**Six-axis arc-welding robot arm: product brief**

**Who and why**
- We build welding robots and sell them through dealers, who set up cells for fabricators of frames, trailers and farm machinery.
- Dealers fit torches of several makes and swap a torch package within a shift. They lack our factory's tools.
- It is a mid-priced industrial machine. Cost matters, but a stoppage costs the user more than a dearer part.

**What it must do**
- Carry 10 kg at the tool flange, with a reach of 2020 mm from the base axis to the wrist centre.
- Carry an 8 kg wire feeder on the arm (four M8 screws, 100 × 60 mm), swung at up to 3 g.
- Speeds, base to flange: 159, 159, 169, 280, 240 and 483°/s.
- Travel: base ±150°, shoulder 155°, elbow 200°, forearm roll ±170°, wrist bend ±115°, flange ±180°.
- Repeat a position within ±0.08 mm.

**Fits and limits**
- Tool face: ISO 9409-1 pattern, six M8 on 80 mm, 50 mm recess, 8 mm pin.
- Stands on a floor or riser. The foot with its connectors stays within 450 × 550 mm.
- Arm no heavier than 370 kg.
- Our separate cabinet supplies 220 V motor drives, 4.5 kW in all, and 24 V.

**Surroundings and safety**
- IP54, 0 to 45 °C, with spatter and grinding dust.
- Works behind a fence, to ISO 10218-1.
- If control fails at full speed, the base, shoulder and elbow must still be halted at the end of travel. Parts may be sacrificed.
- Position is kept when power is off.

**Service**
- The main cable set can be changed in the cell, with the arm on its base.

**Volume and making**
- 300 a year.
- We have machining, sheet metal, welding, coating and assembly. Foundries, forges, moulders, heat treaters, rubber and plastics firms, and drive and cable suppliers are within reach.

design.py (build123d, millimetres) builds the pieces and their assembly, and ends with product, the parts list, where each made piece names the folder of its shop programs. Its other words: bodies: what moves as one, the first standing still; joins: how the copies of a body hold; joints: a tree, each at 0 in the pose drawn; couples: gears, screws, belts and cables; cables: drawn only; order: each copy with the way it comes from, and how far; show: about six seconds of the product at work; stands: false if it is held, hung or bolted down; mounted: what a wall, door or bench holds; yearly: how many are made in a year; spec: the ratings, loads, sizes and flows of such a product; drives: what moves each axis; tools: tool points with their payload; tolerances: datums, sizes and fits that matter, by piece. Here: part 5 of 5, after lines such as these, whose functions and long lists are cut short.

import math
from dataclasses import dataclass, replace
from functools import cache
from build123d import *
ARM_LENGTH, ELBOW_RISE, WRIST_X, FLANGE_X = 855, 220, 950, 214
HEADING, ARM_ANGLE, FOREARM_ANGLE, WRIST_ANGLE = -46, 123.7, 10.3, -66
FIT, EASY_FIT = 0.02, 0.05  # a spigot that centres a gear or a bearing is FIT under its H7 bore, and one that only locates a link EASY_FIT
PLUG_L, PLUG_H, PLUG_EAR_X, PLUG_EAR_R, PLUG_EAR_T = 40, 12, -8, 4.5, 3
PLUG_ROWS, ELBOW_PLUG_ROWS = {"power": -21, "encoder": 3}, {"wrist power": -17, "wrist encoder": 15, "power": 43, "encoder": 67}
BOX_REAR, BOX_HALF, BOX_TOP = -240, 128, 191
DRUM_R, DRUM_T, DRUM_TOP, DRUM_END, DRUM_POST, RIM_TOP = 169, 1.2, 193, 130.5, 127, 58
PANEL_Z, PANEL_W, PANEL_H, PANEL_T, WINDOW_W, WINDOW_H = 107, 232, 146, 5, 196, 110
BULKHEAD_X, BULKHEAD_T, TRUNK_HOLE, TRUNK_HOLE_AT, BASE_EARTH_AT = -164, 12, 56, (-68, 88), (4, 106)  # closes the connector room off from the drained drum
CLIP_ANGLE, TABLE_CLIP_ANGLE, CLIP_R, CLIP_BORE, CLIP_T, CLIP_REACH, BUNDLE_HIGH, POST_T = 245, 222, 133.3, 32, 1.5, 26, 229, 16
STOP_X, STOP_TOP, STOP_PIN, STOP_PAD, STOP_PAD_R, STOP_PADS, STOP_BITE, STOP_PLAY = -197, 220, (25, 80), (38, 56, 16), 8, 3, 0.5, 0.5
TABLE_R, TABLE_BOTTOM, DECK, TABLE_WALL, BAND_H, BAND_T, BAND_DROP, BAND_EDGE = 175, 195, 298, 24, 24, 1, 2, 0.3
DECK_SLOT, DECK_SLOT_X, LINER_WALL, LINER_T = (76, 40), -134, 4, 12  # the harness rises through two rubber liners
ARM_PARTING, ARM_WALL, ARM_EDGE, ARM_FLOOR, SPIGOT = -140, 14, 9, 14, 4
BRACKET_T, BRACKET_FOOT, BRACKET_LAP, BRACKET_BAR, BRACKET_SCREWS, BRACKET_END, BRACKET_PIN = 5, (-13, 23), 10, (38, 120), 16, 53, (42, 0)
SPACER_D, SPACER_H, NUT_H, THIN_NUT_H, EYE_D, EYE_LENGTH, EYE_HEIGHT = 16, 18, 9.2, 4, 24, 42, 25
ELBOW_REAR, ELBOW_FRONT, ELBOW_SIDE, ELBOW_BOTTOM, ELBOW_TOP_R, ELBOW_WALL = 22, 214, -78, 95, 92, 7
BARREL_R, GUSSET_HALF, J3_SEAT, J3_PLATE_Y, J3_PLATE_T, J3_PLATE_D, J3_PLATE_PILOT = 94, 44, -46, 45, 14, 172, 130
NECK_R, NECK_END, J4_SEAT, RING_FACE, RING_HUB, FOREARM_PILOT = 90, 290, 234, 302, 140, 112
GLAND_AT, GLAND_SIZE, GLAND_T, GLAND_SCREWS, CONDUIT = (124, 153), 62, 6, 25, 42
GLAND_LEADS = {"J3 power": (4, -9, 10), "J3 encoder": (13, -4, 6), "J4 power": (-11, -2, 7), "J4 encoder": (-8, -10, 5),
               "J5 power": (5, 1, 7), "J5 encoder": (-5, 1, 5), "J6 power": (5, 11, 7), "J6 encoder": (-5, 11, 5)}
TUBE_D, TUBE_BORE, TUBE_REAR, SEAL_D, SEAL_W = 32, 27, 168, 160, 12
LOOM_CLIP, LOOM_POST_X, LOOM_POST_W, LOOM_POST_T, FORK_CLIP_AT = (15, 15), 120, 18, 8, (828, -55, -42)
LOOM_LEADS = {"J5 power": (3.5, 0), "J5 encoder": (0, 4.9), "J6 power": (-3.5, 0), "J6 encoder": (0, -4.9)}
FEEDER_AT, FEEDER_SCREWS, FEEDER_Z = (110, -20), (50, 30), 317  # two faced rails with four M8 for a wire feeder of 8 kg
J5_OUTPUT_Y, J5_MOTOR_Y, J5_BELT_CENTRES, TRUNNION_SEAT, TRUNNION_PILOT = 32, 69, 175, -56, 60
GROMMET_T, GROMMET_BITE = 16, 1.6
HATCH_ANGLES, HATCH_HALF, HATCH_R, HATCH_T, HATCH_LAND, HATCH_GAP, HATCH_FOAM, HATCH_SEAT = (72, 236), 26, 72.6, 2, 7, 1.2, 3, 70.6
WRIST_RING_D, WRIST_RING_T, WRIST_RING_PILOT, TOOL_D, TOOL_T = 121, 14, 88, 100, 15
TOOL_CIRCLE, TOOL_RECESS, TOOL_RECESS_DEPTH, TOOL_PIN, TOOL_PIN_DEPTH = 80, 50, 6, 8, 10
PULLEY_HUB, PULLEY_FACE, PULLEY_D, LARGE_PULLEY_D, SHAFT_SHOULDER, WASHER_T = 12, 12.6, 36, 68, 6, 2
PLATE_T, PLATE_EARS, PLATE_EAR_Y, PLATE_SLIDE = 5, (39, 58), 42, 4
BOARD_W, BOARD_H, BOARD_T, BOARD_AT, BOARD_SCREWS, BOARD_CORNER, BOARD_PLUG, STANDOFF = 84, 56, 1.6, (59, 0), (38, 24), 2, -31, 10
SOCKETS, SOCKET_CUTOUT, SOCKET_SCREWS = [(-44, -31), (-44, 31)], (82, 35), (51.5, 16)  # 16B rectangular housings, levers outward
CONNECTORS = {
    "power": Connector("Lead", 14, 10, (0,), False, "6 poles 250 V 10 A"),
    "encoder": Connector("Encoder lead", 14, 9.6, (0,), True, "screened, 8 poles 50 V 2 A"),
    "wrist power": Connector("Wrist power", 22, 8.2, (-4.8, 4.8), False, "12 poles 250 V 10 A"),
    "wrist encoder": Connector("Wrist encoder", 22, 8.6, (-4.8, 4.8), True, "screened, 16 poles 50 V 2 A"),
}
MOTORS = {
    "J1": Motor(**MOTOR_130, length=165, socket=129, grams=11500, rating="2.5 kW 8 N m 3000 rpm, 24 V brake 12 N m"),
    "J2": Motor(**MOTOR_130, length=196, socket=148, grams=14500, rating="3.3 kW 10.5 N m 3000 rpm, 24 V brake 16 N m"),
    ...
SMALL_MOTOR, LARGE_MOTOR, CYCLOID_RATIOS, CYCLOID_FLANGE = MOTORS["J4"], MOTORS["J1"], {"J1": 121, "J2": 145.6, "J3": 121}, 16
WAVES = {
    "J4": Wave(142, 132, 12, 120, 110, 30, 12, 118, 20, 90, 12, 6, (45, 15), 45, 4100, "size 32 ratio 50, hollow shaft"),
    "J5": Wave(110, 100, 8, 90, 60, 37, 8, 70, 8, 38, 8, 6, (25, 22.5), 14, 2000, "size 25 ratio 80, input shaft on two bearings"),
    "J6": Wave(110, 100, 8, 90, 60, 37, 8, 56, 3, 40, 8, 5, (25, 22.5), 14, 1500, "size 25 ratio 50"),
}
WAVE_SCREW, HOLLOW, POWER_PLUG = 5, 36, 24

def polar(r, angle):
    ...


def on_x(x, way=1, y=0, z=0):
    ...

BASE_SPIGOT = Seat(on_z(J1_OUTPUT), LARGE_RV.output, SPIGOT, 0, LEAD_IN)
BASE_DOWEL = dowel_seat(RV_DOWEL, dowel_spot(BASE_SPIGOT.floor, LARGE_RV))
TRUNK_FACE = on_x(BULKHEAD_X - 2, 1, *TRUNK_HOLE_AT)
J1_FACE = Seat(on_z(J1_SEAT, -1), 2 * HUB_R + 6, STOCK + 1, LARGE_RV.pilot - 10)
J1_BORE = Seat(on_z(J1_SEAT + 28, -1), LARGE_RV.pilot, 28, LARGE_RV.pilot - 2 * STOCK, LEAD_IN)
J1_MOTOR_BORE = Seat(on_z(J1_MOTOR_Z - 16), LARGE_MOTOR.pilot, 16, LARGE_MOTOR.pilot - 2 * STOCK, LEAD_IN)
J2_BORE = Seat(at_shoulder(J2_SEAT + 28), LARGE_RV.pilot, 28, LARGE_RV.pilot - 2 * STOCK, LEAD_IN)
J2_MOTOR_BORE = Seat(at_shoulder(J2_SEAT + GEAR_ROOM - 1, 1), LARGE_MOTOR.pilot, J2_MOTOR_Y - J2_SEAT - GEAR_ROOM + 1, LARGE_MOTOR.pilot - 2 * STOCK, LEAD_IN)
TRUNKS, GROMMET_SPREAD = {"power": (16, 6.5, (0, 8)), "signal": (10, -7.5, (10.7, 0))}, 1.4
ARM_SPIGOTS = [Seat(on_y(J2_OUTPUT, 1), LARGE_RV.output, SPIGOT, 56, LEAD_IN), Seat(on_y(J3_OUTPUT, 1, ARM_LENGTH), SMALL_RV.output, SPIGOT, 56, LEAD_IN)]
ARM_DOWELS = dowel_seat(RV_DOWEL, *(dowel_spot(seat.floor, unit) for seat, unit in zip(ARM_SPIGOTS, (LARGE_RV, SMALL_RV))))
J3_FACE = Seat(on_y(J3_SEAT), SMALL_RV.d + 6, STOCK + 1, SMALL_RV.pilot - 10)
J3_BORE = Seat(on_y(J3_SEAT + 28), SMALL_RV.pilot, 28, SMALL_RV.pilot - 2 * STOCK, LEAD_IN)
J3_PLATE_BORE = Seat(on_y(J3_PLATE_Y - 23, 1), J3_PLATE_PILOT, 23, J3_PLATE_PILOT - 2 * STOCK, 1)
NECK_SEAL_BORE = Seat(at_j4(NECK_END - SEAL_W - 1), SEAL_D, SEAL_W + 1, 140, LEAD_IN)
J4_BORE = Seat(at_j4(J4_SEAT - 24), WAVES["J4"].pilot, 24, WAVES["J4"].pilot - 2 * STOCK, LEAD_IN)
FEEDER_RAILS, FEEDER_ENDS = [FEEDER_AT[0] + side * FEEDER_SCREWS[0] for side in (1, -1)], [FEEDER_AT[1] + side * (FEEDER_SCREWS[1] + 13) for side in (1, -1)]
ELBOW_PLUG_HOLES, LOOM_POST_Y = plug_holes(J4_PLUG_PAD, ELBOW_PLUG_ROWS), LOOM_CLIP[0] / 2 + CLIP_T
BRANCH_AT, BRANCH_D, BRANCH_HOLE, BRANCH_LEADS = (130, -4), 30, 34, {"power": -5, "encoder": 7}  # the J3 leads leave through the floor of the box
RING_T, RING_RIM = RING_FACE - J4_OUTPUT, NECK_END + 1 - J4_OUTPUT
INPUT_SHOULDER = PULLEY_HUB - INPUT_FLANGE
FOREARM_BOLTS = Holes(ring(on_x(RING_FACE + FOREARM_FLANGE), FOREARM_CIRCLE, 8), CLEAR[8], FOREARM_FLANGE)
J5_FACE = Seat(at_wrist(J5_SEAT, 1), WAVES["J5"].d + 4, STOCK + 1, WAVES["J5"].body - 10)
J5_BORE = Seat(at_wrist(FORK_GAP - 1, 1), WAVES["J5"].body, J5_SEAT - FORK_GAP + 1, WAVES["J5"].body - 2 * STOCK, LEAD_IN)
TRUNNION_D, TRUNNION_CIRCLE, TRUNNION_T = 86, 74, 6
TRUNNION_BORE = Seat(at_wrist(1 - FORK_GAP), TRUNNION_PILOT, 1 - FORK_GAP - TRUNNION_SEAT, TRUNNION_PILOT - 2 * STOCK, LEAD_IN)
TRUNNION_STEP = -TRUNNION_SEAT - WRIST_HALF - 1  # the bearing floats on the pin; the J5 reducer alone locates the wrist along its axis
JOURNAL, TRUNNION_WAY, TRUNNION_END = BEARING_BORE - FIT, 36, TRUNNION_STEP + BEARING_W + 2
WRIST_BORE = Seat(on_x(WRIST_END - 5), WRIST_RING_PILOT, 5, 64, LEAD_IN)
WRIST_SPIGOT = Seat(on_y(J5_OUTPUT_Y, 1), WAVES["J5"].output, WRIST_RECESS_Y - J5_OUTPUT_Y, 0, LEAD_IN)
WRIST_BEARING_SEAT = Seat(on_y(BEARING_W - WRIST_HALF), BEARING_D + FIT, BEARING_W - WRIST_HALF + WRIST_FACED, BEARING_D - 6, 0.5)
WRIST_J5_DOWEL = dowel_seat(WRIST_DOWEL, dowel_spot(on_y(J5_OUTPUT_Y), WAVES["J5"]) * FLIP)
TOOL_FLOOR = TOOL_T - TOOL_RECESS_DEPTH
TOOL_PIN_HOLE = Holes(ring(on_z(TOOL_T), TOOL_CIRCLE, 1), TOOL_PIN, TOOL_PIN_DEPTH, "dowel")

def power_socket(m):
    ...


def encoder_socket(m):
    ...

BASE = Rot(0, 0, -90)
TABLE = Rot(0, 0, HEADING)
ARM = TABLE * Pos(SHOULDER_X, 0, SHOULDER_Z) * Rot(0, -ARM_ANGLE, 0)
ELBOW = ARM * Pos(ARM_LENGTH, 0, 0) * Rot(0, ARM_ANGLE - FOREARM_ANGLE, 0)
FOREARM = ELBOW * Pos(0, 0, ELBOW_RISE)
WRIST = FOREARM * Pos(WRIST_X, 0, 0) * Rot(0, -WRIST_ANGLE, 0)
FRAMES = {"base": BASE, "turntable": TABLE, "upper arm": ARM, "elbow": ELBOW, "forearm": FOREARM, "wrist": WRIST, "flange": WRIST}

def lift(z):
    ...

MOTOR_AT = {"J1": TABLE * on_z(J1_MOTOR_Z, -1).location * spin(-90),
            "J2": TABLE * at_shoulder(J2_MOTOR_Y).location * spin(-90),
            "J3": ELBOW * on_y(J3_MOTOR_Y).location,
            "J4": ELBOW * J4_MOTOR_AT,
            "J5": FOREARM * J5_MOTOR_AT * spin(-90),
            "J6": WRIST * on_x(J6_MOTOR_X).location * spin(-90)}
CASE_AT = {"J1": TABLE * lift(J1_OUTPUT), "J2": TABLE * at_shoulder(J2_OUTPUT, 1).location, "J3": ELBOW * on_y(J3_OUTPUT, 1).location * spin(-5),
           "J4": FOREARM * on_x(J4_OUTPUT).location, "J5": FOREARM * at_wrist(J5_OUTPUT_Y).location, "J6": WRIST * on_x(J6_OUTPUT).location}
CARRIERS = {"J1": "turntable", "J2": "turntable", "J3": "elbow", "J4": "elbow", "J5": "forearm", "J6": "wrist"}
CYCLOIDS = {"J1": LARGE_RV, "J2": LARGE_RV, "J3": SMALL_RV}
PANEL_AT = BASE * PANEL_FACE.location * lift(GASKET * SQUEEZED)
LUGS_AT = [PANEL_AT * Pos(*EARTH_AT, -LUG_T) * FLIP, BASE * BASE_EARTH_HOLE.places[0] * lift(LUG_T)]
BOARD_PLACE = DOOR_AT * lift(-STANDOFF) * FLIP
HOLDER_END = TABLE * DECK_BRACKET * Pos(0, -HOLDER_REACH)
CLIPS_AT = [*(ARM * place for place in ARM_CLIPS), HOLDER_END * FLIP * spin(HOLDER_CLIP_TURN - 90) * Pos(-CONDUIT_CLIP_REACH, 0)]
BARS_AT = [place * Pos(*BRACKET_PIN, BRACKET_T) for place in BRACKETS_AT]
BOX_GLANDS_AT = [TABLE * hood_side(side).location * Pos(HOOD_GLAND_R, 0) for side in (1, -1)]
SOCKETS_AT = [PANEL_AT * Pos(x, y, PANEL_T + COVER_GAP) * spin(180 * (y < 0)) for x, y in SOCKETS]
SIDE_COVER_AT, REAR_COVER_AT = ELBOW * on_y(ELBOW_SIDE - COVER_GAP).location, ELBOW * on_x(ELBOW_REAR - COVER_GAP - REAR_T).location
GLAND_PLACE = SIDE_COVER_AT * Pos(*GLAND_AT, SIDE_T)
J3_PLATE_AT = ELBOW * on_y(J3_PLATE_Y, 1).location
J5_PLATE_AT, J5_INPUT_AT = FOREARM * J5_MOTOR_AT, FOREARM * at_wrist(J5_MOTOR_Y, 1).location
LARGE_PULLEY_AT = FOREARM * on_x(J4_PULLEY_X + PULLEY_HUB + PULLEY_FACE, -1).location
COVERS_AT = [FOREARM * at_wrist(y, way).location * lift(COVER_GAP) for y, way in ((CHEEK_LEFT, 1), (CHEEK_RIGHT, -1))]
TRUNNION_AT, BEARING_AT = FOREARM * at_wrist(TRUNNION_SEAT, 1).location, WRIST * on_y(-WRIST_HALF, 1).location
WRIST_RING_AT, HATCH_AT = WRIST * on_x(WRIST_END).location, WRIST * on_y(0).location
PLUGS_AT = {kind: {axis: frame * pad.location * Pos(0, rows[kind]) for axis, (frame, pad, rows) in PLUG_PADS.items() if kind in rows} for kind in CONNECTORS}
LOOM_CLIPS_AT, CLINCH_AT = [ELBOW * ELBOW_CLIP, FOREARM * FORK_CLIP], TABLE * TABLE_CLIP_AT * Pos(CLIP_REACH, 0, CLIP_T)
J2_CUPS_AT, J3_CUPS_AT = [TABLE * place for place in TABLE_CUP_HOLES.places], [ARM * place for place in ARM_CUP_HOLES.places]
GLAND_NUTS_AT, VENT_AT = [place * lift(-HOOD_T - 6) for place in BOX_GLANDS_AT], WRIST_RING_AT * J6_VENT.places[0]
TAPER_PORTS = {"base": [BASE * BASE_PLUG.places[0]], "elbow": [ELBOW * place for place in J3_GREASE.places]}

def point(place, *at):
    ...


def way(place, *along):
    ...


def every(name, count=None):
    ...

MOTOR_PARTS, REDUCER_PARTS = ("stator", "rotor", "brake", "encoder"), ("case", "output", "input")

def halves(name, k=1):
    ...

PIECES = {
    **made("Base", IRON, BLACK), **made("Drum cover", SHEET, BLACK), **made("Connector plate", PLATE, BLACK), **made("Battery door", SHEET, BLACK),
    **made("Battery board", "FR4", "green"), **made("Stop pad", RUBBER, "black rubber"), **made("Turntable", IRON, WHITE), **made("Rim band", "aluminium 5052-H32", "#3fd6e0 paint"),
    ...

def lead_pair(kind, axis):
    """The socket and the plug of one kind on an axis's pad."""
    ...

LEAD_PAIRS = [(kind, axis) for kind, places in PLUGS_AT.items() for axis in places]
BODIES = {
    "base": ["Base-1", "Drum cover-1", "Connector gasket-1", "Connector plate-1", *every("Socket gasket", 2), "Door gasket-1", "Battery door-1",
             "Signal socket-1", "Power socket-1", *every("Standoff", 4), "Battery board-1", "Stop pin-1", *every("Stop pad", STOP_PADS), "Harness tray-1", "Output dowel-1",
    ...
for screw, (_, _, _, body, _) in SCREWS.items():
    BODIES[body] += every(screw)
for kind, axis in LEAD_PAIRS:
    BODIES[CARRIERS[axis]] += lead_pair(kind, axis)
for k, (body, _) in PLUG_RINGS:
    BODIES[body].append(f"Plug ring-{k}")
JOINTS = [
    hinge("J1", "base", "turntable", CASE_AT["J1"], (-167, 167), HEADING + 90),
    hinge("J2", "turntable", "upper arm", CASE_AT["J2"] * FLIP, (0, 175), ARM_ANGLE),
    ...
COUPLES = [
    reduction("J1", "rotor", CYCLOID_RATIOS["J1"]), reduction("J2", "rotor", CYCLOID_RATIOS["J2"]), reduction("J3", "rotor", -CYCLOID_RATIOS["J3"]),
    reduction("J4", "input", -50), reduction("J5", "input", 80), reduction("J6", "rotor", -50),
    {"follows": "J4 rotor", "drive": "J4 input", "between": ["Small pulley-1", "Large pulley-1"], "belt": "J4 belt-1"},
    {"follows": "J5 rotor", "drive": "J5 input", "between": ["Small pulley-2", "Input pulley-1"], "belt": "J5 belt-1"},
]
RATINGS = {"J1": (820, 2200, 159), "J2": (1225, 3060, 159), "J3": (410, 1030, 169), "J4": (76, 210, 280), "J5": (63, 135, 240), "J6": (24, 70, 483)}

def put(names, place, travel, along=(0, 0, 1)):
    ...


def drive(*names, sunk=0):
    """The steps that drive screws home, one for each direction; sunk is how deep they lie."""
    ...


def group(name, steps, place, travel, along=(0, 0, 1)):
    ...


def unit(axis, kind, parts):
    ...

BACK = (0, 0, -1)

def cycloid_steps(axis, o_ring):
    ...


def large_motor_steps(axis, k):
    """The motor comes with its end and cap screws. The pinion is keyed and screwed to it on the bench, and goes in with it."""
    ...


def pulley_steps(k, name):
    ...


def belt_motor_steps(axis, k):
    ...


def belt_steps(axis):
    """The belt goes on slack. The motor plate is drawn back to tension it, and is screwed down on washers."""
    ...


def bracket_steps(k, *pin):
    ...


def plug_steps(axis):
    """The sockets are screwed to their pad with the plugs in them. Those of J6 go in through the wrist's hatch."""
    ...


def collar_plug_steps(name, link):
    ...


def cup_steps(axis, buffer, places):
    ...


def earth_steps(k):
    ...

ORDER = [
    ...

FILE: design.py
    put("Harness tray-1", BASE, 20), *drive("Tray screw"), put("Stop pin-1", BASE, 60), *(put(pad, BASE, 55) for pad in every("Stop pad", STOP_PADS)),
    *group("turret", [
        {"put": ["Turntable-1"]}, *drive("Deck plug"), put("Rim band-1", TABLE, 40, BACK), *(put(liner, TABLE, 30) for liner in every("Deck liner", 2)),
        *cycloid_steps("J1", "Large reducer O-ring-1"), *large_motor_steps("J1", 1), *cycloid_steps("J2", "Large reducer O-ring-2"), *large_motor_steps("J2", 2),
        *cup_steps("J2", "Buffer", J2_CUPS_AT), *collar_plug_steps("Turntable grease plug", "turntable"),
        *group("turntable clamp", [{"put": ["Turntable clamp-1"]}, put("Captive nut-1", CLINCH_AT, 5)], TABLE, 85, BACK), *drive("Turntable clamp screw, thread lock")], BASE, 100),
    *drive("J1 output screw"), put("Cable box seal-1", TABLE, 30),

    *group("cable box", [
        {"put": ["Cable box wall-1"]}, put("Cable box hood-1", TABLE, 60, (1, 0, 0)),
        *(step for k, place in enumerate(BOX_GLANDS_AT, 1) for step in (put(halves("Box gland", k), place, 20), put(halves("Gland nut", k), place, 10, BACK)))], TABLE, 150), *drive("Cable box screw"),
    *group("holder", [{"put": ["Conduit holder-1"]}, *drive("Deck clamp screw, thread lock"), put("Conduit clamp-3", TABLE, 20, BACK), put("Clamp nut-1", TABLE, 12, BACK)], TABLE, 60),
    *drive("Deck bracket screw, thread lock"),
    *group("arm", [
        {"put": ["Upper arm-1"]}, put(["Output O-ring-2", "Output O-ring-3", "Output dowel-2", "Output dowel-3"], CASE_AT["J2"], 20),
        *cup_steps("J3", "Small buffer", J3_CUPS_AT),
        *bracket_steps(1, put("Swivel spacer-1", BARS_AT[0], 20), put("Arm swivel pin-1", BARS_AT[0], 55)),
        *bracket_steps(2, *group("eye", [{"put": ["Cable eye-1"]}, put("Eye nut-1", BARS_AT[1], 25, BACK)], BARS_AT[1], 30)), *drive("Arm bracket screw, thread lock", "Arm clamp screw")], CASE_AT["J2"], 120, BACK), *drive("J2 output screw"),
    *group("elbow", [
        {"put": ["Elbow housing-1"]}, *(put(f"Elbow grease plug-{k}", place, 15) for k, place in enumerate(TAPER_PORTS["elbow"], 1)),
        *cycloid_steps("J3", "Small reducer O-ring-1"), *group("J3 flange", [{"put": ["J3 motor flange-1"]}, {"put": ["Flange O-ring-1"], "in_place": "opened"}], J3_PLATE_AT, 120),
        *drive("J3 flange screw"), *large_motor_steps("J3", 3),
        *group("J4 reducer", [{"put": unit("J4", "reducer", REDUCER_PARTS)}, put("Large pulley-1", LARGE_PULLEY_AT, 40), *drive("J4 set screw, thread lock")], CASE_AT["J4"], 130), *drive("J4 case screw"),
        put("J4 lip seal-1", CASE_AT["J4"], 30), *group("J4 ring", [{"put": ["J4 output ring-1"]}, put("Ring dowel-1", CASE_AT["J4"], 20, BACK), put("Ring dowel-2", CASE_AT["J4"], 20)], CASE_AT["J4"], 45),
        *drive("J4 output screw"), put("J4 cable tube-1", CASE_AT["J4"], 150),
        *group("J4 motor", belt_motor_steps("J4", 1), MOTOR_AT["J4"], 200, BACK), *belt_steps("J4"), *drive("Neck grease plug")], CASE_AT["J3"], 120),
    *drive("J3 output screw"), *collar_plug_steps("Arm grease plug", "upper arm"), {"put": ["Floor grommet-1"], "path": [way(ELBOW, 0, 0, 45), way(ELBOW, 0, -120, 0)]},
    *({"put": [f"Conduit clamp-{k}"], "path": [way(ARM, 0, -4, 0), way(ARM, x, 0, 0), way(ARM, 0, -90, 0)]} for k, x in ((1, -30), (2, 30))), *drive("Conduit clamp screw, thread lock"),
    *group("fork", [
        {"put": ["Forearm-1"]},
        *group("wrist", [
            {"put": ["Wrist housing-1"]}, put(["Wrist bearing inner ring-1", "Wrist bearing outer ring-1"], BEARING_AT, 20, BACK), put("Clamp ring-1", BEARING_AT, 80, BACK),
            *group("J6 motor", [{"put": ["Wrist ring-1"]}, put("Vent ring-1", VENT_AT, 10), *drive("J6 vent screw"), put("J6 motor O-ring-1", WRIST_RING_AT, 10, BACK),
                                put(unit("J6", "motor", MOTOR_PARTS), MOTOR_AT["J6"], 40, BACK), *drive("J6 motor screw")], WRIST_RING_AT, 120),
            put("Wrist O-ring-1", WRIST_RING_AT, 30), put(unit("J6", "reducer", REDUCER_PARTS), WRIST_RING_AT, 40), *drive("J6 case screw", "J6 gear screw, thread lock"),
            *group("tool flange", [{"put": ["Tool flange-1"]}, put(["Tool O-ring-1", "Wrist dowel-2"], WRIST_RING_AT, 15, BACK)], WRIST_RING_AT, 20), *drive("J6 output screw"),
            *collar_plug_steps("J6 grease plug", "flange")], WRIST_RING_AT, 200),
        put("Wrist dowel-1", J5_INPUT_AT, 60),
        put(unit("J5", "reducer", REDUCER_PARTS), J5_INPUT_AT, 70), *drive("J5 case screw", "J5 output screw"), put("Wrist trunnion-1", TRUNNION_AT, 50, BACK), *drive("Trunnion screw"),
        put("Cable bush-1", TRUNNION_AT, 40, BACK), *pulley_steps(3, "J5 input"),
        *group("J5 motor", belt_motor_steps("J5", 2), J5_INPUT_AT, 160), *belt_steps("J5")], CASE_AT["J4"], 40),
    *({"put": [f"Forearm {name}-{k + 1}"], "path": [way(FOREARM, 40, 0, 0), way(FOREARM, 0, *polar(90, 45 * k))]} for name in ("washer", "screw") for k in range(len(FOREARM_BOLTS.places))),
    put("Loom clamp-1", LOOM_CLIPS_AT[0], 100), put("Loom clamp-2", LOOM_CLIPS_AT[1], 30), *drive("Elbow clamp screw, thread lock", "Fork clamp screw, thread lock"),
    *plug_steps("J4"), *plug_steps("J5"), *plug_steps("J6"), *(put(f"Wrist {name}-1", HATCH_AT, 30, (*polar(1, sum(HATCH_ANGLES) / 2), 0)) for name in ("cover seal", "cover")), *drive("Wrist hatch screw"),
    *(put(f"{name}-{k + 1}", place, 40) for k, place in enumerate(COVERS_AT) for name in ("Side cover gasket", "Side cover")), *drive("Left cover screw", "Right cover screw"),
    *({"put": [f"Elbow rear {name}-1"], "path": [way(ELBOW, -4, 0, 0), way(ELBOW, 0, 0, 40), way(ELBOW, -30, 0, 0)]} for name in ("gasket", "cover")),
    put("Elbow side gasket-1", SIDE_COVER_AT, 8), put("Elbow side cover-1", SIDE_COVER_AT, 8), put(halves("Elbow gland"), SIDE_COVER_AT, 30), *drive("Elbow rear screw", "Elbow side screw", "Gland screw"),
    put("Connector gasket-1", PANEL_AT, 20),
    *group("panel", [{"put": ["Connector plate-1"]}, put(every("Socket gasket", 2), PANEL_AT, 20), put(["Signal socket-1", "Power socket-1"], PANEL_AT, 40), *drive("Socket screw"), *earth_steps(1)], PANEL_AT, 60),
    *drive("Connector plate screw"), put("Door gasket-1", PANEL_AT, 20),
    *group("door", [{"put": ["Battery door-1"]}, put(every("Standoff", 4), PANEL_AT, 20, BACK), *drive("Standoff screw"), put("Battery board-1", BOARD_PLACE, 20), *drive("Board screw")], PANEL_AT, 50),
    *drive("Door screw"),
]


def run(body, *points):
    return [(body, (FRAMES[body] * Pos(*p)).position, None) for p in points]


def end(body, place, way_in=-1):
    """A cable's end on a plug or gland, along its axis."""
    return [(body, place.position, Vector(way(place, 0, 0, way_in)))]


def cable(d, finish, *runs):
    stops, through = [stop for part in runs for stop in part], []
    for k, (body, at, heading) in enumerate(stops):
        steps = [(b[1] - a[1]).normalized() for a, b in zip(stops[max(k - 1, 0):k + 1], stops[max(k - 1, 0) + 1:k + 2])]
        through.append([body, [round(v, 2) for v in at], [round(v, 4) for v in (heading or sum(steps, Vector())).normalized()]])
    return {"d": d, "finish": finish, "through": through}


def power_end(axis):
    m = MOTORS[axis]
    return end(CARRIERS[axis], MOTOR_AT[axis] * (power_socket(m).places[0] * lift(20) if axis in CYCLOIDS else on_x(m.frame / 2 + 5, z=-m.socket).location))


def encoder_end(axis):
    m = MOTORS[axis]
    return end(CARRIERS[axis], MOTOR_AT[axis] * (encoder_socket(m).places[0] * lift(16) if axis in CYCLOIDS else on_x(26, z=-m.length - m.cap / 2).location))


def trunk(kind, socket, side):
    """From a socket through the base's clamp, round the column, back in a loop that rolls as J1 turns, through the turntable's clamp, and up into a gland of the cable box."""
    d, x, (out, up) = TRUNKS[kind]
    r, slot, low, high = CLIP_R + side * out, (DECK_SLOT_X - side * out / 3, side * (9 + 1.4 * out)), RIM_TOP + CLIP_T + CLIP_BORE / 2 + side * up, BUNDLE_HIGH - side * up
    start = end("base", BASE * on_x(BOX_REAR + 11, 1, TRUNK_HOLE_AT[0] + 1 - side * out, PANEL_Z - SOCKETS[socket][1] - 0.9 * out + side * up).location, 1)
    wall = (end("base", BASE * TRUNK_FACE.location * Pos(-side * GROMMET_SPREAD * out, side * GROMMET_SPREAD * up, z), 1) for z in (-1, GROMMET_T + 10))
    loop = [(*polar(r, 360 + math.degrees((high - low) / 2 * math.sin(a) / r)), (high + low) / 2 - (high - low) / 2 * math.cos(a)) for a in (math.pi / 4, math.pi / 2, 3 * math.pi / 4)]
    lower = run("base", *((*polar(r, a), low) for a in (CLIP_ANGLE - 12, CLIP_ANGLE + 12, 282, 308, 334, 360)), *loop)
    foot = [(*polar(r, 197), high), (slot[0], slot[1] - 12, 240)] if side > 0 else [(*polar(r, 204), high), (slot[0], slot[1] - 6, 254)]
    climb = [*foot, *((*slot, z) for z in (DECK - TABLE_WALL, DECK + 8))]
    upper = run("turntable", *((*polar(r, a), high) for a in (270 - HEADING, 290, 264, 2 * TABLE_CLIP_ANGLE - 204, TABLE_CLIP_ANGLE)), *climb)
    gland = (end("turntable", BOX_GLANDS_AT[side < 0] * Pos(x, 0, z), 1) for z in (-10, 20))
    return cable(d, BLACK_LEAD, start, *wall, lower, upper, *gland)


def plug_end(name, side):
    """Where a lead from the base ends on a motor's in-line socket (-1), or the motor's lead starts on its plug (1)."""
    axis, kind = name.split()
    return end(CARRIERS[axis], PLUGS_AT[kind][axis] * on_x(side * PLUG_L / 2, z=PLUG_H / 2).location, 1)


def break_end(name, side):
    """The same at the wrist loom's break in the elbow, where J5 and J6 have one nose each."""
    axis, kind = name[:2], f"wrist {name[3:]}"
    return end("elbow", PLUGS_AT[kind]["J4"] * on_x(side * PLUG_L / 2, y=CONNECTORS[kind].noses[axis == "J5"], z=PLUG_H / 2).location, 1)


def motor_lead(name, *rest):
    return cable(GLAND_LEADS[name][2], BLACK_LEAD, plug_end(name, 1), *rest)


def elbow_lead(name, *rest):
    """A lead that comes out of the conduit through the elbow gland."""
    x, y, d = GLAND_LEADS[name]
    return cable(d, BLACK_LEAD, *(end("elbow", GLAND_PLACE * Pos(x, y, z)) for z in (20, -2)), *rest)


def j3_lead(lead):
    """Down through the floor grommet into the sleeve."""
    x, y = BRANCH_AT[0] + BRANCH_LEADS[lead], BRANCH_AT[1]
    return elbow_lead(f"J3 {lead}", run("elbow", (x + 2, -34, 144)), *(end("elbow", ELBOW * Pos(x, y, ELBOW_BOTTOM + z)) for z in (14, -14)))


def wrist_lead(name, arc, *rest):
    """From the break in the elbow along the J4 axis, where the 700 mm between the two clamps take the twist, and under the J5 motor into the right cheek."""
    (y, z), (clip_x, clip_y, clip_z) = LOOM_LEADS[name], FORK_CLIP_AT
    post = (end("elbow", ELBOW * on_x(x, 1, y, ELBOW_RISE + z).location, 1) for x in (LOOM_POST_X - 10, TUBE_REAR))
    fork = (end("forearm", FOREARM * on_x(clip_x + x, 1, clip_y - LOOM_POST_Y + y, clip_z + z).location, 1) for x in (-8, 7))
    tube = run("forearm", (305, y, z), (470, y, z - 6), (660, y - 4, z - 14), (732, y - 20, z - 32), (780, y - 50, z - 42))
    return cable(GLAND_LEADS[name][2], BLACK_LEAD, break_end(name, 1), run("elbow", *arc), *post, tube, *fork, *rest)


def trunnion_way(start, z, r, y):
    """Through the right cheek and the trunnion's bush, and in a loose turn round the barrel, which winds and unwinds with J5."""
    turn = [(x, y + (-8 - y) * share, up) for (x, up), share in zip((polar(r, angle) for angle in (90, 135, 180, 222)), (1, 0.7, 0.3, 0))]
    return (run("forearm", start, (896, -79, z - 26), (930, -79, z - 5), (WRIST_X - 2, -58, z))
            + run("wrist", (0, -34, z), (12, -12, 14 + z), (22, -5, r - 12), *turn))


def through_clamp(k, body="upper arm", way_in=1):
    return end(body, CLIPS_AT[k] * lift(CONDUIT / 2 + CLIP_T) * Rot(90, 0, 0), way_in)


def earth_wire(k, *points):
    return cable(4, "#7ab82a plastic", end("base", SOCKETS_AT[1] * Pos(12 - 8 * k, -10, -18)), run("base", *points), end("base", LUGS_AT[k] * on_x(-16, -1, z=2.6).location))


# The cabinet holds the mains fuses, the drives with their overcurrent trips, the brake relays and the two-channel stop circuit, whose contactors cut the drives and drop all brakes.
# Its cables end at the two sockets.
# Motors: 3 x 220 V from one drive each, on the power socket. Rated and 3-second peak amperes: J1 10 and 30, J2 13 and 33, J3 6 and 15, J4 and J5 2.6 and 8, J6 1.5 and 4.5.
# J1 to J3 have a 40 A contact to a phase, J4 to J6 a 10 A one. The cores are 2.5 mm2 for J1 and J2, 1.5 for J3 and 0.75 for the rest.
# Each power lead has an earth core to its motor's frame; the plate and the base have an earth wire each.
# Brakes: 24 V, 1 A each (J1 to J3) and 0.3 A each (J4 to J6) from the cabinet's brake relays, on six 10 A contacts and a common return; two cores in each power lead.
# Encoders and winding thermistors: 5 V 0.2 A and RS-485 from each drive, on the signal socket; 3.6 V 0.3 mA from the battery board keeps the turn counts.
# A power lead has six cores: U, V, W, earth and the brake pair. An encoder lead has eight in a screen: the supply, data, battery and thermistor pairs.
# J1 and J2 are reached by the left trunks and the sleeve; J3 to J6 by the right trunks and the conduit.
# Each trunk is a sleeve of loose, greased high-flex cores up to 4 mm thick, which run on as the leads; their run inside the conduit is left out
# The leads of J4 to J6 end in keyed in-line sockets behind the elbow's rear cover, the fork's right cover and the wrist's cover.
# Those of J5 and J6 are a loom of their own, plugged in behind the elbow's rear cover. With its two plugs and its clamp off, the J4 belt passes over them.
BLACK_LEAD, ORANGE_LEAD = "black rubber", "#f0702a plastic"
CABLES = [
    trunk("power", 1, 1), trunk("power", 1, -1), trunk("signal", 0, 1), trunk("signal", 0, -1),
    # Long enough to change a cell with the door in the hand
    cable(4, BLACK_LEAD, end("base", BOARD_PLACE * Pos(BOARD_PLUG, 0, 9), 1), run("base", (-196, 52, 74), (-182, 26, 84), (-192, -8, 108), (-210, -32, 126)), end("base", SOCKETS_AT[0] * Pos(-12, -10, -18), 1)),
    earth_wire(0, (-213, -38, 92), (-214, -34, 106), (-230, -14, 107)), earth_wire(1, (-200, -41, 90), (-176, -34, 103)),
    cable(CONDUIT, BLACK_LEAD, *(end("turntable", BOX_GLANDS_AT[0] * lift(z), 1) for z in (8, 40))),
    cable(32, BLACK_LEAD, end("turntable", BOX_GLANDS_AT[0] * lift(14), 1), run("turntable", (-72, 124, 328), (-15, 130, 319), (42, 120, 318))),
    cable(11, ORANGE_LEAD, run("turntable", (30, 122, 320), (62, 120, 352), (58, 124, 410), (26, 138, 468)), power_end("J1")),
    cable(6, BLACK_LEAD, run("turntable", (30, 116, 324), (44, 140, 350), (42, 156, 420), (26, 148, 490), (14, 104, 528)), encoder_end("J1")),
    cable(11, ORANGE_LEAD, run("turntable", (30, 124, 314), (85, 136, 308), (118, 148, 298), (152, 150, 276), (183, 146, 290)), power_end("J2")),
    cable(6, BLACK_LEAD, run("turntable", (30, 118, 318), (96, 146, 316), (146, 178, 286), (180, 208, 298), (182, 214, 336)), encoder_end("J2")),
    # The corrugated conduit is drawn smooth
    cable(CONDUIT, "black plastic", end("turntable", BOX_GLANDS_AT[1] * lift(14), 1),
          run("turntable", (-81, -145, 323), (-43, -199, 303)), through_clamp(2, "turntable", -1), run("turntable", (104, -240, 266), (176, -239, 298), (204, -234, 370)),
          run("upper arm", (10, -208, -14)), through_clamp(0), run("upper arm", (220, -184, 0), (420, -188, 0), (620, -174, 0), (730, -157, 0)), through_clamp(1),
          run("elbow", (-20, -207, -4), (-33, -246, 62), (6, -246, 126), (72, -212, 148), (116, -160, 152)), end("elbow", GLAND_PLACE * lift(20))),
    cable(BRANCH_D, BLACK_LEAD, run("elbow", (*BRANCH_AT, 88), (131, -2, 48), (138, 2, 2), (150, 16, -50), (150, 42, -92))),
    j3_lead("power"), j3_lead("encoder"),
    cable(10, BLACK_LEAD, run("elbow", (150, 36, -84), (150, 68, -118), (150, 102, -92), (152, 128, -42), (140, 162, -6)), power_end("J3")),
    cable(6, BLACK_LEAD, run("elbow", (146, 36, -82), (128, 80, -84), (112, 150, -48), (94, 204, -18)), encoder_end("J3")),
    elbow_lead("J4 power", run("elbow", (104, -48, 150), (76, -16, 152), (44, 8, 170)), plug_end("J4 power", -1)),
    elbow_lead("J4 encoder", run("elbow", (108, -40, 140), (76, 0, 142), (42, 30, 168)), plug_end("J4 encoder", -1)),
    elbow_lead("J5 power", run("elbow", (122, -34, 162), (80, -34, 166), (42, -41, 178)), break_end("J5 power", -1)),
    elbow_lead("J6 power", run("elbow", (122, -54, 180), (84, -50, 181), (44, -52, 179)), break_end("J6 power", -1)),
    elbow_lead("J5 encoder", run("elbow", (110, -42, 156), (78, -20, 159), (42, -11, 177)), break_end("J5 encoder", -1)),
    elbow_lead("J6 encoder", run("elbow", (108, -50, 169), (78, -28, 175), (44, -21, 181)), break_end("J6 encoder", -1)),
    motor_lead("J4 power", run("elbow", (38, 17, 266), (64, 30, 266), (84, 42, 232), (93, 50, 194)), power_end("J4")),
    motor_lead("J4 encoder", run("elbow", (35, 41, 260), (52, 52, 255), (57, 58, 216), (54, 62, 182)), encoder_end("J4")),
    wrist_lead("J5 power", ((40, -38, 270), (68, -22, 266), (88, -2, 232)), run("forearm", (862, -62, -39)), plug_end("J5 power", -1)),
    wrist_lead("J5 encoder", ((38, -9, 262), (62, -4, 262), (90, 1, 240)), run("forearm", (848, -64, -33)), plug_end("J5 encoder", -1)),
    motor_lead("J5 power", run("forearm", (862, -64, 40), (822, -62, 46), (790, -42, 52), (777, -16, 54)), power_end("J5")),
    motor_lead("J5 encoder", run("forearm", (840, -66, 36), (804, -66, 42), (782, -52, 42)), encoder_end("J5")),
    wrist_lead("J6 power", ((40, -48, 268), (68, -32, 262), (88, -11, 230)), trunnion_way((862, -72, -40), 5, 50, PLUG_ROWS["power"]), plug_end("J6 power", -1)),
    wrist_lead("J6 encoder", ((37, -19, 258), (58, -13, 254), (82, -3, 224)), trunnion_way((862, -69, -48), -4, 48, PLUG_ROWS["encoder"]), plug_end("J6 encoder", -1)),
    motor_lead("J6 power", run("wrist", (38, -15, -42), (56, -5, -36), (76, 0, -35))), motor_lead("J6 encoder", run("wrist", (39, 2, -44)), encoder_end("J6")),
]


def feature(at, d, size="H7", position=0.03):
    return {"at": at, "d": d, "size": size, "position": position, "ra": 1.6}


def pinned(*patterns, position=0.05):
    """Reamed holes, true to the datums."""
    return [feature(point(place, 0, 0, -holes.depth / 2), holes.d, position=position) for holes in patterns for place in holes.places]


def middle(seat):
    return point(seat.floor.location, 0, 0, seat.deep / 2)


def rim(seat):
    return point(seat.floor.location, seat.d / 2 - 3, 0, 0)


def skin(seat):
    return point(seat.floor.location, seat.d / 2, 0, seat.deep / 2)


def held(datum, seats, *more, position=0.03):
    """A casting's seating face and first register as datums, and its bores to H7, true to them."""
    return {"general": "ISO 2768-mK", "datums": [rim(datum), skin(seats[0])], "features": [*(feature(middle(seat), seat.d, position=position) for seat in seats), *more]}


def fitted(face, *rounds, more=(), position=0.02):
    """A turned piece with a point on its seating face, and its close diameters as height, diameter and size; the first is its register."""
    return {"general": "ISO 2768-mK", "datums": [face, [rounds[0][1] / 2, 0, rounds[0][0]]], "features": [*(feature([0, 0, z], d, size, position) for z, d, size in rounds), *more]}


SPIGOT_BAND, EASY_BAND = [-0.015, 0.015], [-0.03, 0.03]
TOLERANCES = {
    "Base": held(BASE_SPIGOT, [BASE_SPIGOT], *pinned(BASE_DOWEL)),
    "Turntable": held(J1_FACE, [J1_BORE, J1_MOTOR_BORE, J2_BORE, J2_MOTOR_BORE], position=0.05),
    "Upper arm": held(ARM_SPIGOTS[0], ARM_SPIGOTS, {"at": rim(ARM_SPIGOTS[1]), "place": 0.1}, *pinned(ARM_DOWELS, position=0.13), position=0.13),  # its length and the step between its seats are calibrated
    "Elbow housing": held(J3_FACE, [J3_BORE, J3_PLATE_BORE, J4_BORE, NECK_SEAL_BORE], position=0.06),
    "Forearm": held(J5_FACE, [J5_BORE, TRUNNION_BORE], feature([RING_FACE - SPIGOT / 2, 0, 0], FOREARM_PILOT - EASY_FIT, EASY_BAND, 0.1), position=0.07),  # to the flange, a forearm away
    "Wrist housing": held(WRIST_SPIGOT, [WRIST_SPIGOT, WRIST_BEARING_SEAT, WRIST_BORE], *pinned(WRIST_J5_DOWEL)),
    "J3 motor flange": fitted([J3_PLATE_PILOT / 2 + 4, 0, 0], (-2, J3_PLATE_PILOT - FIT, SPIGOT_BAND), (J3_PLATE_T / 2, LARGE_MOTOR.pilot, "H7"), position=0.03),
    "J4 output ring": fitted([HOLLOW, 0, 0], (-1.5, WAVES["J4"].output, "H7"), more=[feature([0, 0, RING_T - 3], FOREARM_PILOT, position=0.05), feature([0, 0, 10], RING_HUB, "h9", 0.05)], position=0.03),
    "Wrist ring": fitted([WAVES["J6"].pilot / 2 + 4, 0, WRIST_RING_T], (WRIST_RING_T - 2, WAVES["J6"].pilot, "H7"), (2, SMALL_MOTOR.pilot, "H7"), more=[feature([0, 0, -1], WRIST_RING_PILOT - EASY_FIT, EASY_BAND, 0.05)]),
    "Wrist trunnion": fitted([TRUNNION_D / 2 - 3, 0, 0], (4, TRUNNION_PILOT - FIT, SPIGOT_BAND), (TRUNNION_STEP + 4, JOURNAL, "js6"), position=0.03),
    "Tool flange": fitted([WAVES["J6"].output / 2 - 2, 0, 0], (-0.6, WAVES["J6"].output, "H7"), more=[feature([0, 0, TOOL_FLOOR + 2], TOOL_RECESS, position=0.05), feature([0, 0, TOOL_T - 3], TOOL_D, [-0.054, 0], 0.05), *pinned(TOOL_PIN_HOLE)]),  # the rim is h8
    "Motor plate": fitted([SMALL_MOTOR.pilot / 2 + 4, 0, 0], (PLATE_T / 2, SMALL_MOTOR.pilot, "H8")),
    "Input pulley": fitted([0, PULLEY_D / 2 - 4, INPUT_SHOULDER], (PULLEY_HUB + PULLEY_FACE / 2, SMALL_MOTOR.shaft, "H7")),
    "Small pulley": fitted([0, PULLEY_D / 2 - 4, 0], (PULLEY_HUB, SMALL_MOTOR.shaft, "H7")), "Large pulley": fitted([0, LARGE_PULLEY_D / 2 - 4, 0], (PULLEY_HUB, WAVES["J4"].shaft, "H7")),
}

DOWELS_IN = {"Stop pin-1": "Base-1", "Output dowel-1": "Base-1", "Output dowel-2": "Upper arm-1", "Output dowel-3": "Upper arm-1",
             "Ring dowel-1": "J4 output ring-1", "Ring dowel-2": "J4 output ring-1", "Wrist dowel-1": "Wrist housing-1", "Wrist dowel-2": "Tool flange-1"}

product = {
    "name": "Six-axis welding robot arm",
    "yearly": 300,
    "pieces": PIECES,
    "bodies": BODIES,
    # The welds are TIG on the cable box and MIG on the brackets. The cable tube and the bearing are set in retaining compound.
    "joins": [["Cable box hood-1", "Cable box wall-1", "weld"], ["Rim band-1", "Turntable-1", "glue"], ["Cable box seal-1", "Turntable-1", "glue"],
              ["J4 cable tube-1", "J4 output ring-1", "glue"], ["J4 lip seal-1", "Elbow housing-1", "press"],
              ["Trunk grommet-1", "Base-1", "press"], ["Floor grommet-1", "Elbow housing-1", "press"], ["Captive nut-1", "Turntable clamp-1", "press"],
              *([f"{buffer}-{k}", f"{axis} stop cup-{k}", "press"] for buffer, axis in (("Buffer", "J2"), ("Small buffer", "J3")) for k in (1, 2)),
              ["Wrist bearing outer ring-1", "Wrist housing-1", "glue"], ["Cable bush-1", "Wrist trunnion-1", "press"], ["Stop pad-3", "Stop pad-2", "glue"],
              *([pad, "Stop pin-1", "press"] for pad in every("Stop pad", STOP_PADS)), *([liner, "Turntable-1", "press"] for liner in every("Deck liner", 2)),
              *([pin, holder, "press"] for pin, holder in DOWELS_IN.items()), *([*lead_pair(*pair)[::-1], "snap"] for pair in LEAD_PAIRS), *([f"Bracket bar-{k}", f"Bracket foot-{k}", "weld"] for k in (1, 2))],
    "joints": JOINTS,
    "couples": COUPLES,
    "drives": [{"joint": axis, "by": [f"{axis} motor stator-1", f"{axis} motor rotor-1"], "rated": rated, "peak": peak, "speed": speed, "brake": True} for axis, (rated, peak, speed) in RATINGS.items()],
    "tools": [{"on": "Tool flange-1", "at": point(WRIST, FLANGE_X, 0, 0), "payload_kg": 10}],
    "tolerances": TOLERANCES,
    "cables": CABLES,
    "order": ORDER,
    "show": [{"move": {"J1": -75, "J2": -52, "J3": 28, "J4": 25, "J5": 5, "J6": -110}, "seconds": 1.6},
             {"move": {"J1": -10, "J2": -58, "J3": 36, "J4": -25, "J5": 0, "J6": 110}, "seconds": 2.2, "steady": True},
             {"move": {"J1": 25, "J2": -25, "J3": 45, "J4": -80, "J5": 90, "J6": 0}, "seconds": 1.1},
             {"move": {"J1": 0, "J2": 0, "J3": 0, "J4": 0, "J5": 0, "J6": 0}, "seconds": 1.1}],
    "stands": False,
    "mounted": ["Base-1"],
    "spec": {"grams": 328000, "ip": 54, "volts": 220, "watts": 4500, "celsius": [0, 45], "mates": [["Tool flange-1", f"PCD {TOOL_CIRCLE}"]],
             # A snagged welding cable pulls at its eye, a hand at the conduit, and the wire feeder is swung at 3 g.
             "loads": [{"on": "Cable eye-1", "newtons": 200, "way": way(ARM, 0, 0, 1), "at": point(BARS_AT[1], 0, 0, BRACKET_T + EYE_HEIGHT)},
                       {"on": "Elbow housing-1", "newtons": 240, "way": [0, 0, -1], "at": point(ELBOW, FEEDER_RAILS[0], FEEDER_AT[1], FEEDER_Z)},
                       {"on": "Conduit holder-1", "newtons": 200, "way": [0, 0, -1], "at": point(HOLDER_END, 0, 0, 0)}]},
}
